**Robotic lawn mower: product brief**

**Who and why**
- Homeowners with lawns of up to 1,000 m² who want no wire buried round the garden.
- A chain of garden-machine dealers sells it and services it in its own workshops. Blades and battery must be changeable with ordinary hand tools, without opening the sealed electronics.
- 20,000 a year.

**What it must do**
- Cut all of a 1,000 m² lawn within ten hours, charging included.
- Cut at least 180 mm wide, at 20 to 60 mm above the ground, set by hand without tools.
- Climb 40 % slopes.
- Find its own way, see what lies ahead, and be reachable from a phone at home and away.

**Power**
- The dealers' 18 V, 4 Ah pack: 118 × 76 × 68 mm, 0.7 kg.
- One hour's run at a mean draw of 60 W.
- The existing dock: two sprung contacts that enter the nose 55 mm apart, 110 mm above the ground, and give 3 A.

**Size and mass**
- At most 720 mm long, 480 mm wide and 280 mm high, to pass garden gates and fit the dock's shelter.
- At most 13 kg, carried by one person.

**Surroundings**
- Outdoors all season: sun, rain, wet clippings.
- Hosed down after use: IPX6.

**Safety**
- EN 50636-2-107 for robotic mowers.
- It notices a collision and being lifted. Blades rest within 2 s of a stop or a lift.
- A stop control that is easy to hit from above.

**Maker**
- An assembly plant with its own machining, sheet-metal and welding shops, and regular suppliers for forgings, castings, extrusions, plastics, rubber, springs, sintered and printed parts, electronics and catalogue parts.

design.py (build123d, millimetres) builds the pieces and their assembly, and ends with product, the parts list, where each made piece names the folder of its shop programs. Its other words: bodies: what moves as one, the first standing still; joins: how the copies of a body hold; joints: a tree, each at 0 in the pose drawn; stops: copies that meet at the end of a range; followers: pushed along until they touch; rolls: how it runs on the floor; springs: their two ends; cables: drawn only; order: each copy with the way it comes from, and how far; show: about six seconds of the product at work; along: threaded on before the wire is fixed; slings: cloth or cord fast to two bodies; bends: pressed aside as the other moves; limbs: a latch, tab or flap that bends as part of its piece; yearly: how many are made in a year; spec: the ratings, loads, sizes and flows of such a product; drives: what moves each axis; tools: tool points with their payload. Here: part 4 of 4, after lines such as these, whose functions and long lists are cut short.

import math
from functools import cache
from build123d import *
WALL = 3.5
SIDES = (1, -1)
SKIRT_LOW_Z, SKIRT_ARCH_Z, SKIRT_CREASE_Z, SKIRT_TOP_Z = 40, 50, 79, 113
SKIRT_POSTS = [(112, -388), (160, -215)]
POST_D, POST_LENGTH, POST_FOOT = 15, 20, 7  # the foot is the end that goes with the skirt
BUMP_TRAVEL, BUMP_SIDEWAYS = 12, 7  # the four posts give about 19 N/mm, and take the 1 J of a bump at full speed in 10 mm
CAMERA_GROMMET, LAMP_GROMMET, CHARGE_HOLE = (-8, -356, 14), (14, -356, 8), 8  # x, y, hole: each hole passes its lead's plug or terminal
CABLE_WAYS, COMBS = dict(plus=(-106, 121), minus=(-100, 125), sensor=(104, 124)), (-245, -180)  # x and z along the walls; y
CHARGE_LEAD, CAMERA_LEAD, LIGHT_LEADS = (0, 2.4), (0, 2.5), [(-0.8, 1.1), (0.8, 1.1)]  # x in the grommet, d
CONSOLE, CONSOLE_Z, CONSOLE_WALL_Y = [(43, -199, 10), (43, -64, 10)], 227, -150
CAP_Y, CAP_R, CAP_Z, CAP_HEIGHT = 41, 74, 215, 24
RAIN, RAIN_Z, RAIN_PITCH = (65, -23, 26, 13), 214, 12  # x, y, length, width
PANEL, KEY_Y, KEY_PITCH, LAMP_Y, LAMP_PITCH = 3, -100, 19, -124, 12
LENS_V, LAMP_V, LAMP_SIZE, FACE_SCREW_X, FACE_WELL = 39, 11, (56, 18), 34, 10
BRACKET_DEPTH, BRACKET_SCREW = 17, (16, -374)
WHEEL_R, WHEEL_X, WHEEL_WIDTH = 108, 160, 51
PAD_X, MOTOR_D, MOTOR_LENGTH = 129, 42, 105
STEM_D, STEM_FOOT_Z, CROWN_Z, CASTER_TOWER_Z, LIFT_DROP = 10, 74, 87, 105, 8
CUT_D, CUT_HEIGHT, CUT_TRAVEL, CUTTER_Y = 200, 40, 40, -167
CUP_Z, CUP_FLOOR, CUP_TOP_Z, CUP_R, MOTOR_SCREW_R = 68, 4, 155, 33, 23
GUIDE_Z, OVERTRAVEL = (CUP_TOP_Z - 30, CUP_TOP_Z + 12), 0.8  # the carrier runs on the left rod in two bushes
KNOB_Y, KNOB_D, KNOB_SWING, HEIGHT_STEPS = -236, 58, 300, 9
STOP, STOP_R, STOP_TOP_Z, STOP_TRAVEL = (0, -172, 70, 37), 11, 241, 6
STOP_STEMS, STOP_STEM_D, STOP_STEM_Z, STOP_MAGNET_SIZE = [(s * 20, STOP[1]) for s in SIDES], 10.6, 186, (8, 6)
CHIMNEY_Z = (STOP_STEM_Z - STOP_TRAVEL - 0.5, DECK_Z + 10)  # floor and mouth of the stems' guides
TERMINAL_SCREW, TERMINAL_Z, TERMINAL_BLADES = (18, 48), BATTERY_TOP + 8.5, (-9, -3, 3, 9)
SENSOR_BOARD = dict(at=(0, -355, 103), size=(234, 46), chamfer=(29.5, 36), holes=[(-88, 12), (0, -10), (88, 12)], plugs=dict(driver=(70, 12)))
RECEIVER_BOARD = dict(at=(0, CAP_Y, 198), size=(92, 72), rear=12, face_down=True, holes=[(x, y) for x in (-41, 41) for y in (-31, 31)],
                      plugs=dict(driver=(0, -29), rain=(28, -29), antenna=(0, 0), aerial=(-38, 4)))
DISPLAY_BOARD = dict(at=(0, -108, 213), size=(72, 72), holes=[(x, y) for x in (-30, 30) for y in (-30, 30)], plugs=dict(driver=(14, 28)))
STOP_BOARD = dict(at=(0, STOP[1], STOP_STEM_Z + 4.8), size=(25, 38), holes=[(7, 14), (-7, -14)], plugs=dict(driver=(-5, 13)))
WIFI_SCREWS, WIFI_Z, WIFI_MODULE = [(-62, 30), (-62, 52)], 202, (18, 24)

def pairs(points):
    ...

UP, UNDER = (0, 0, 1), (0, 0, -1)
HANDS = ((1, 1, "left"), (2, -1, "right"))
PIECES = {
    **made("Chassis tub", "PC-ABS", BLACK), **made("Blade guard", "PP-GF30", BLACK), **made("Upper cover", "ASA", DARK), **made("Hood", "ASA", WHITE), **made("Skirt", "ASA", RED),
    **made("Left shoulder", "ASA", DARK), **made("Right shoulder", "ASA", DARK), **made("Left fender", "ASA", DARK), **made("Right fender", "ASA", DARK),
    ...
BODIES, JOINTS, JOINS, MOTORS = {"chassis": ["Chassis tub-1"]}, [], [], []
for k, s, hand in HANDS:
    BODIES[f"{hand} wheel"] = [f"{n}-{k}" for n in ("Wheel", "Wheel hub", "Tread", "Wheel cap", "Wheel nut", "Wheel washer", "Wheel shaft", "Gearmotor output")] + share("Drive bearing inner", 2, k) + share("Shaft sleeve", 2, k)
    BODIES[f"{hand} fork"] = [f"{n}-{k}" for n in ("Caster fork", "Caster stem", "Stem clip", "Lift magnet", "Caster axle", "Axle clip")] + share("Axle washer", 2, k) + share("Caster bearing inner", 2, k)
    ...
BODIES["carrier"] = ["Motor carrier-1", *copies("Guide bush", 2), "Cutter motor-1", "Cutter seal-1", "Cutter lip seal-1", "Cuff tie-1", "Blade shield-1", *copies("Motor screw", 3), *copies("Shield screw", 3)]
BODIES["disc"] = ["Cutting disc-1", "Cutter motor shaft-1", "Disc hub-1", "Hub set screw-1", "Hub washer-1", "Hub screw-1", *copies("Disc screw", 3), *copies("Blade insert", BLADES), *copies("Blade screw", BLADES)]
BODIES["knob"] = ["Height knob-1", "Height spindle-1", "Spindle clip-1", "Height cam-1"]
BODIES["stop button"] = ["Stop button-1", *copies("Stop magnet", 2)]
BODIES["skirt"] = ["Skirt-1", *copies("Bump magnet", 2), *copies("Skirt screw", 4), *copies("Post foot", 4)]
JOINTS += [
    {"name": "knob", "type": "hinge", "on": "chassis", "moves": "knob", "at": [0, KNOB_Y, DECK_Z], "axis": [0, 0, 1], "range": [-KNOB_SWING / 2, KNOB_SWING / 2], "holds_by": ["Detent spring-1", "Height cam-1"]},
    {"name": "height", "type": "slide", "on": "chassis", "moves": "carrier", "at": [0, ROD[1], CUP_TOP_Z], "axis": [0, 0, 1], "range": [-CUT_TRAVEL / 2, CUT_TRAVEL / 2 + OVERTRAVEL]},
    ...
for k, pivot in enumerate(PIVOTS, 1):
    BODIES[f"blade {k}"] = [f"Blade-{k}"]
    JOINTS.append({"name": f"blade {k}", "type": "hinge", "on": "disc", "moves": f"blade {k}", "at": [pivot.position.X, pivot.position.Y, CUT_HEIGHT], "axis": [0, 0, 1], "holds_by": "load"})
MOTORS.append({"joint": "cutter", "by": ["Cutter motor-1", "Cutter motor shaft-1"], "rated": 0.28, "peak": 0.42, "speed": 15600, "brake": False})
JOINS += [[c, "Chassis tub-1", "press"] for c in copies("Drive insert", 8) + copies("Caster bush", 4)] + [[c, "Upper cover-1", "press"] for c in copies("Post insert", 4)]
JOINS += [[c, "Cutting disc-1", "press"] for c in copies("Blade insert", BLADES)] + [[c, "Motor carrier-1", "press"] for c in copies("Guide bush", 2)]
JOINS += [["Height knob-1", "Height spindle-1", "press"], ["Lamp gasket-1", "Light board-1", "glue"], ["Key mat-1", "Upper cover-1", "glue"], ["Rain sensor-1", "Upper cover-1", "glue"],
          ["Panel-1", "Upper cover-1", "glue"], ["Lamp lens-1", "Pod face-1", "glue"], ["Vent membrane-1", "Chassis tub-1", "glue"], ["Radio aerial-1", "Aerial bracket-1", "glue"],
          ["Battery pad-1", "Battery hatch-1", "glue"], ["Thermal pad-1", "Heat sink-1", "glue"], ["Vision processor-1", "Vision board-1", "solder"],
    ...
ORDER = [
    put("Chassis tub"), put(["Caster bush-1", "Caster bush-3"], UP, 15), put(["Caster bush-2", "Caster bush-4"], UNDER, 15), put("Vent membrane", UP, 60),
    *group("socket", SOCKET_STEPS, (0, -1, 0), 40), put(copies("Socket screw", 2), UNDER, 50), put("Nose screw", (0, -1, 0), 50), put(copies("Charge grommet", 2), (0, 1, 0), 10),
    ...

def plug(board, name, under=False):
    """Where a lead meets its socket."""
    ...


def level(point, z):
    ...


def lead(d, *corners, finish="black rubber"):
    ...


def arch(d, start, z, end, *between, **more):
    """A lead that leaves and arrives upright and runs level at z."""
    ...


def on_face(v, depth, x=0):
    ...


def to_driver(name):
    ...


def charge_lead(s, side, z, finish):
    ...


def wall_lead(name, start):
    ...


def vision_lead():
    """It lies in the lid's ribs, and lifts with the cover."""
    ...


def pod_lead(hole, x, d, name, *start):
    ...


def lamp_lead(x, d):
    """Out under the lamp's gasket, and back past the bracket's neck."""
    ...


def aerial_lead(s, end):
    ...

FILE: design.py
# Rails
#   Battery, 18 V (15 to 21): by its terminal block, 1.5 mm2 wires, an XT30 plug and a 15 A fuse in a holder to the main switch, a MOSFET on the driver board.
#   The power key or the dock closes it and the controller holds it; switched off, the bridges and all boards are dead, and the pack gives only leakage.
#   Charge, 3 A from the dock's charger: contacts, 5 A fuse, a MOSFET that is open unless the controller closes it, shunt and diode. The controller reads the dock's voltage, the current and the pack's thermistor.
#   A bleeder holds the contacts low out of the dock.
#   5 V, 3 A: TPS5430 on the driver board, fed through a diode each by the pack and the dock, so that a flat pack is charged too; to the motors' Hall sensors and the vision, receiver and stop boards, and by a resettable fuse and a high-side switch on the vision board to the lamp.
#   3.3 V: a regulator on the driver board for the controller and the display and sensor boards; converters on the vision and receiver boards for processor, camera, receiver and antenna.
#   3.8 V, 3 A: the modem's own converter on the receiver board.
# Loads and inputs
#   Wheel motors (1.5 A, 2.9 A peak) and cutter motor (5.3 A, 8 A peak): three BTN8982 half bridges each, limited by the controller; one cable carries phases and Hall signals (pulled up to 3.3 V on the board), and the cutter's its thermistor too.
#   They brake electrically: a stop, a lift or a reset forces the bridges' inputs low, which opens the high sides and shorts the windings (cutter: 0.5 ohm, 29 A at first, at rest within 1 s).
#   The cutter's cable stands in a loop over the carrier's travel; the four leads from the cover have loops, so that it lifts 150 mm before they are unplugged.
#   Stop button: each stem's magnet holds a Hall switch on (13 mT, 7 needed), and lets it go within 2.6 of the 6 mm. Both must pull their lines low to run, so a broken lead or a lost magnet stops it too.
#   Lift: a Hall sensor level with each caster's magnet (20 mT standing, 5 dropped). Bump: one over each of the skirt's (19 mT, 1.4 less for each mm). A lost magnet or lead reads as tripped; neither magnet moves the other's reading by 0.3 mT.
#   Tilt: the inertial chip on the driver board. Battery temperature: its own lead from the terminal block.
#   Keys and lamps: display board, by I2C, and the power key by a core of its own. Camera and lamp: vision board.
#   Antenna, aerial (one lead to the modem, one to the Wi-Fi module) and rain electrodes: receiver board, whose sockets and SIM face down into the open tower.
MOTOR_END, CUTTER_LEAD = PAD_X - MOTOR_LENGTH, Vector(14, CUTTER_Y + 18, CUP_Z + CUP_FLOOR + 46)
STOP_PLUG = plug(STOP_BOARD, "driver", True) + Vector(0, 2, -1)
CABLES = [
    arch(5, Vector(-4, TERMINAL_SCREW[1], TERMINAL_Z + 3), 159, to_driver("battery"), finish="red rubber"),
    arch(2, Vector(8, TERMINAL_SCREW[1], TERMINAL_Z + 3), 150, to_driver("thermistor")),
    *[lead(5, (s * MOTOR_END, 0, WHEEL_R), (s * 4, 0, WHEEL_R), (s * 4, -26, 136), level(to_driver(hand), 136), to_driver(hand)) for _, s, hand in HANDS],
    {"d": 5, "finish": "black rubber", "through": [["carrier", list(CUTTER_LEAD), UP], ["carrier", list(level(CUTTER_LEAD, CUP_TOP_Z - 2)), UP],
                                                   ["chassis", list(level(to_driver("cutter"), 150)), UNDER], ["chassis", list(to_driver("cutter")), UNDER]]},
    charge_lead(-1, *CABLE_WAYS["plus"], "red rubber"), charge_lead(1, *CABLE_WAYS["minus"], "black rubber"),
    wall_lead("sensor", plug(SENSOR_BOARD, "driver")), vision_lead(),
    pod_lead(CAMERA_GROMMET, *CAMERA_LEAD, "camera", on_face(LENS_V, BRACKET_DEPTH), on_face(LENS_V, BRACKET_DEPTH + 16)),
    *[lamp_lead(*core) for core in LIGHT_LEADS],
    arch(3, plug(DISPLAY_BOARD, "driver", True), 180, to_driver("display"), (14, -10), (46, -10)),
    lead(3, STOP_PLUG, STOP_PLUG + Vector(0, 18, 0), (-44, -120, STOP_PLUG.Z), (-44, -20, STOP_PLUG.Z), (-16, -20, STOP_PLUG.Z), level(to_driver("stop"), STOP_PLUG.Z), to_driver("stop")),
    arch(3, plug(RECEIVER_BOARD, "driver"), 168, to_driver("receiver"), (0, 100), (30, 100)),
    lead(1.4, *[(x, CAP_Y, z) for x, z in ((0, CAP_Z), (0, 204), (58, 204), (58, 184), (0, 184))], plug(RECEIVER_BOARD, "antenna"), finish="grey rubber"),
    aerial_lead(1, plug(RECEIVER_BOARD, "aerial")), aerial_lead(-1, Vector(RECEIVER_BOARD["at"]) + Vector(WIFI_MODULE[0] + 5, -WIFI_MODULE[1] - 4, -3)),
    *[arch(1.2, Vector(RAIN[0] + s * RAIN_PITCH / 2, RAIN[1], RAIN_Z - 8), 178, plug(RECEIVER_BOARD, "rain") + Vector(s, 0, 0)) for s in SIDES],
]

product = {
    "name": "Robotic lawn mower",
    "yearly": 20000,
    "pieces": PIECES,
    "bodies": BODIES,
    "joins": JOINS,
    "joints": JOINTS,
    "drives": MOTORS,
    "stops": [{"joint": "knob", "at": s * KNOB_SWING / 2, "between": ["Height cam-1", "Chassis tub-1"]} for s in SIDES] + [
        {"joint": "height", "at": -CUT_TRAVEL / 2, "between": ["Motor carrier-1", "Chassis tub-1"]},
        {"joint": "height", "at": CUT_TRAVEL / 2 + OVERTRAVEL, "between": ["Motor carrier-1", "Upper cover-1"]},
        {"joint": "stop", "at": 0, "between": ["Stop button-1", "Panel-1"]},
        {"joint": "stop", "at": -STOP_TRAVEL, "between": ["Stop button-1", "Upper cover-1"]},
        {"joint": "bump", "at": BUMP_TRAVEL, "between": ["Skirt-1", "Chassis tub-1"]}] + [
        {"joint": f"{hand} swivel.slide", "at": at, "between": [f"{piece}-{k}", f"Caster bush-{bush}"]}
        for k, _, hand in HANDS for at, piece, bush in ((0, "Caster fork", 2 * k), (-LIFT_DROP, "Stem clip", 2 * k - 1))],
    "followers": [{"joint": "height", "between": ["Motor carrier-1", "Height cam-1"], "toward": -1}],
    "limbs": [{"name": f"{name} key", "of": "Key mat-1", "box": [[x - 8.5, KEY_Y - 14, -5], [x + 8.5, KEY_Y + 8, 10]], "at": [x, KEY_Y - 14, CONSOLE_Z - WALL], "axis": [-1, 0, 0], "range": [0, 2.6]}
              for name, x in zip(("power", "start", "home"), (-KEY_PITCH, 0, KEY_PITCH))],
    "bends": [["Detent spring-1", "Height cam-1"]] + [[f"Brush bristles-{k}", f"Tread-{k}"] for k, _, _ in HANDS],
    "springs": [{"copy": f"Stop spring-{k}", "from": ["chassis", [x, y, CHIMNEY_Z[1]]], "to": ["stop button", [x, y, STOP_TOP_Z - WALL]]} for k, (x, y) in enumerate(STOP_STEMS, 1)] + [
        {"copy": f"Rubber post-{k}", "from": ["chassis", [x, y, SKIRT_TOP_Z + POST_LENGTH]], "to": ["skirt", [x, y, SKIRT_TOP_Z]]} for k, (x, y) in enumerate(pairs(SKIRT_POSTS), 1)],
    "slings": [["Bellows-1", "chassis", "carrier"]],
    "rolls": {"along": [0, -1, 0], "wheels": [[f"{hand} wheel", f"Tread-{k}"] for k, _, hand in HANDS] + [[f"{hand} caster", f"Caster tyre-{k}"] for k, _, hand in HANDS]},
    "tools": [{"on": "Cutting disc-1", "at": [0, CUTTER_Y, CUT_HEIGHT], "payload_kg": 0}],
    "cables": CABLES,
    "order": ORDER,
    "show": [
        {"move": {"knob": 150}, "seconds": 0.8},
        {"move": {"knob": -75}, "seconds": 1},
        {"light": True, "seconds": 0.3},
        {"move": {"roll": 600, "cutter": 3600}, "seconds": 2.5, "steady": True},
        {"move": {"roll": 750, "cutter": 5040, "left swivel.turn": 20, "right swivel.turn": 20}, "seconds": 1, "steady": True},
        {"move": {"bump": BUMP_TRAVEL}, "seconds": 0.2},
        {"move": {"bump": 0}, "seconds": 0.2},
        {"move": {"stop": -STOP_TRAVEL}, "seconds": 0.3},
        {"move": {"stop": 0}, "seconds": 0.3},
    ],
    "spec": {"grams": 11800, "volts": 18, "watts": 60, "ip": 6, "run_hours": 1, "work": [{"drive": "knob", "by": "hand", "out": "height", "travel": CUT_TRAVEL}]},
}
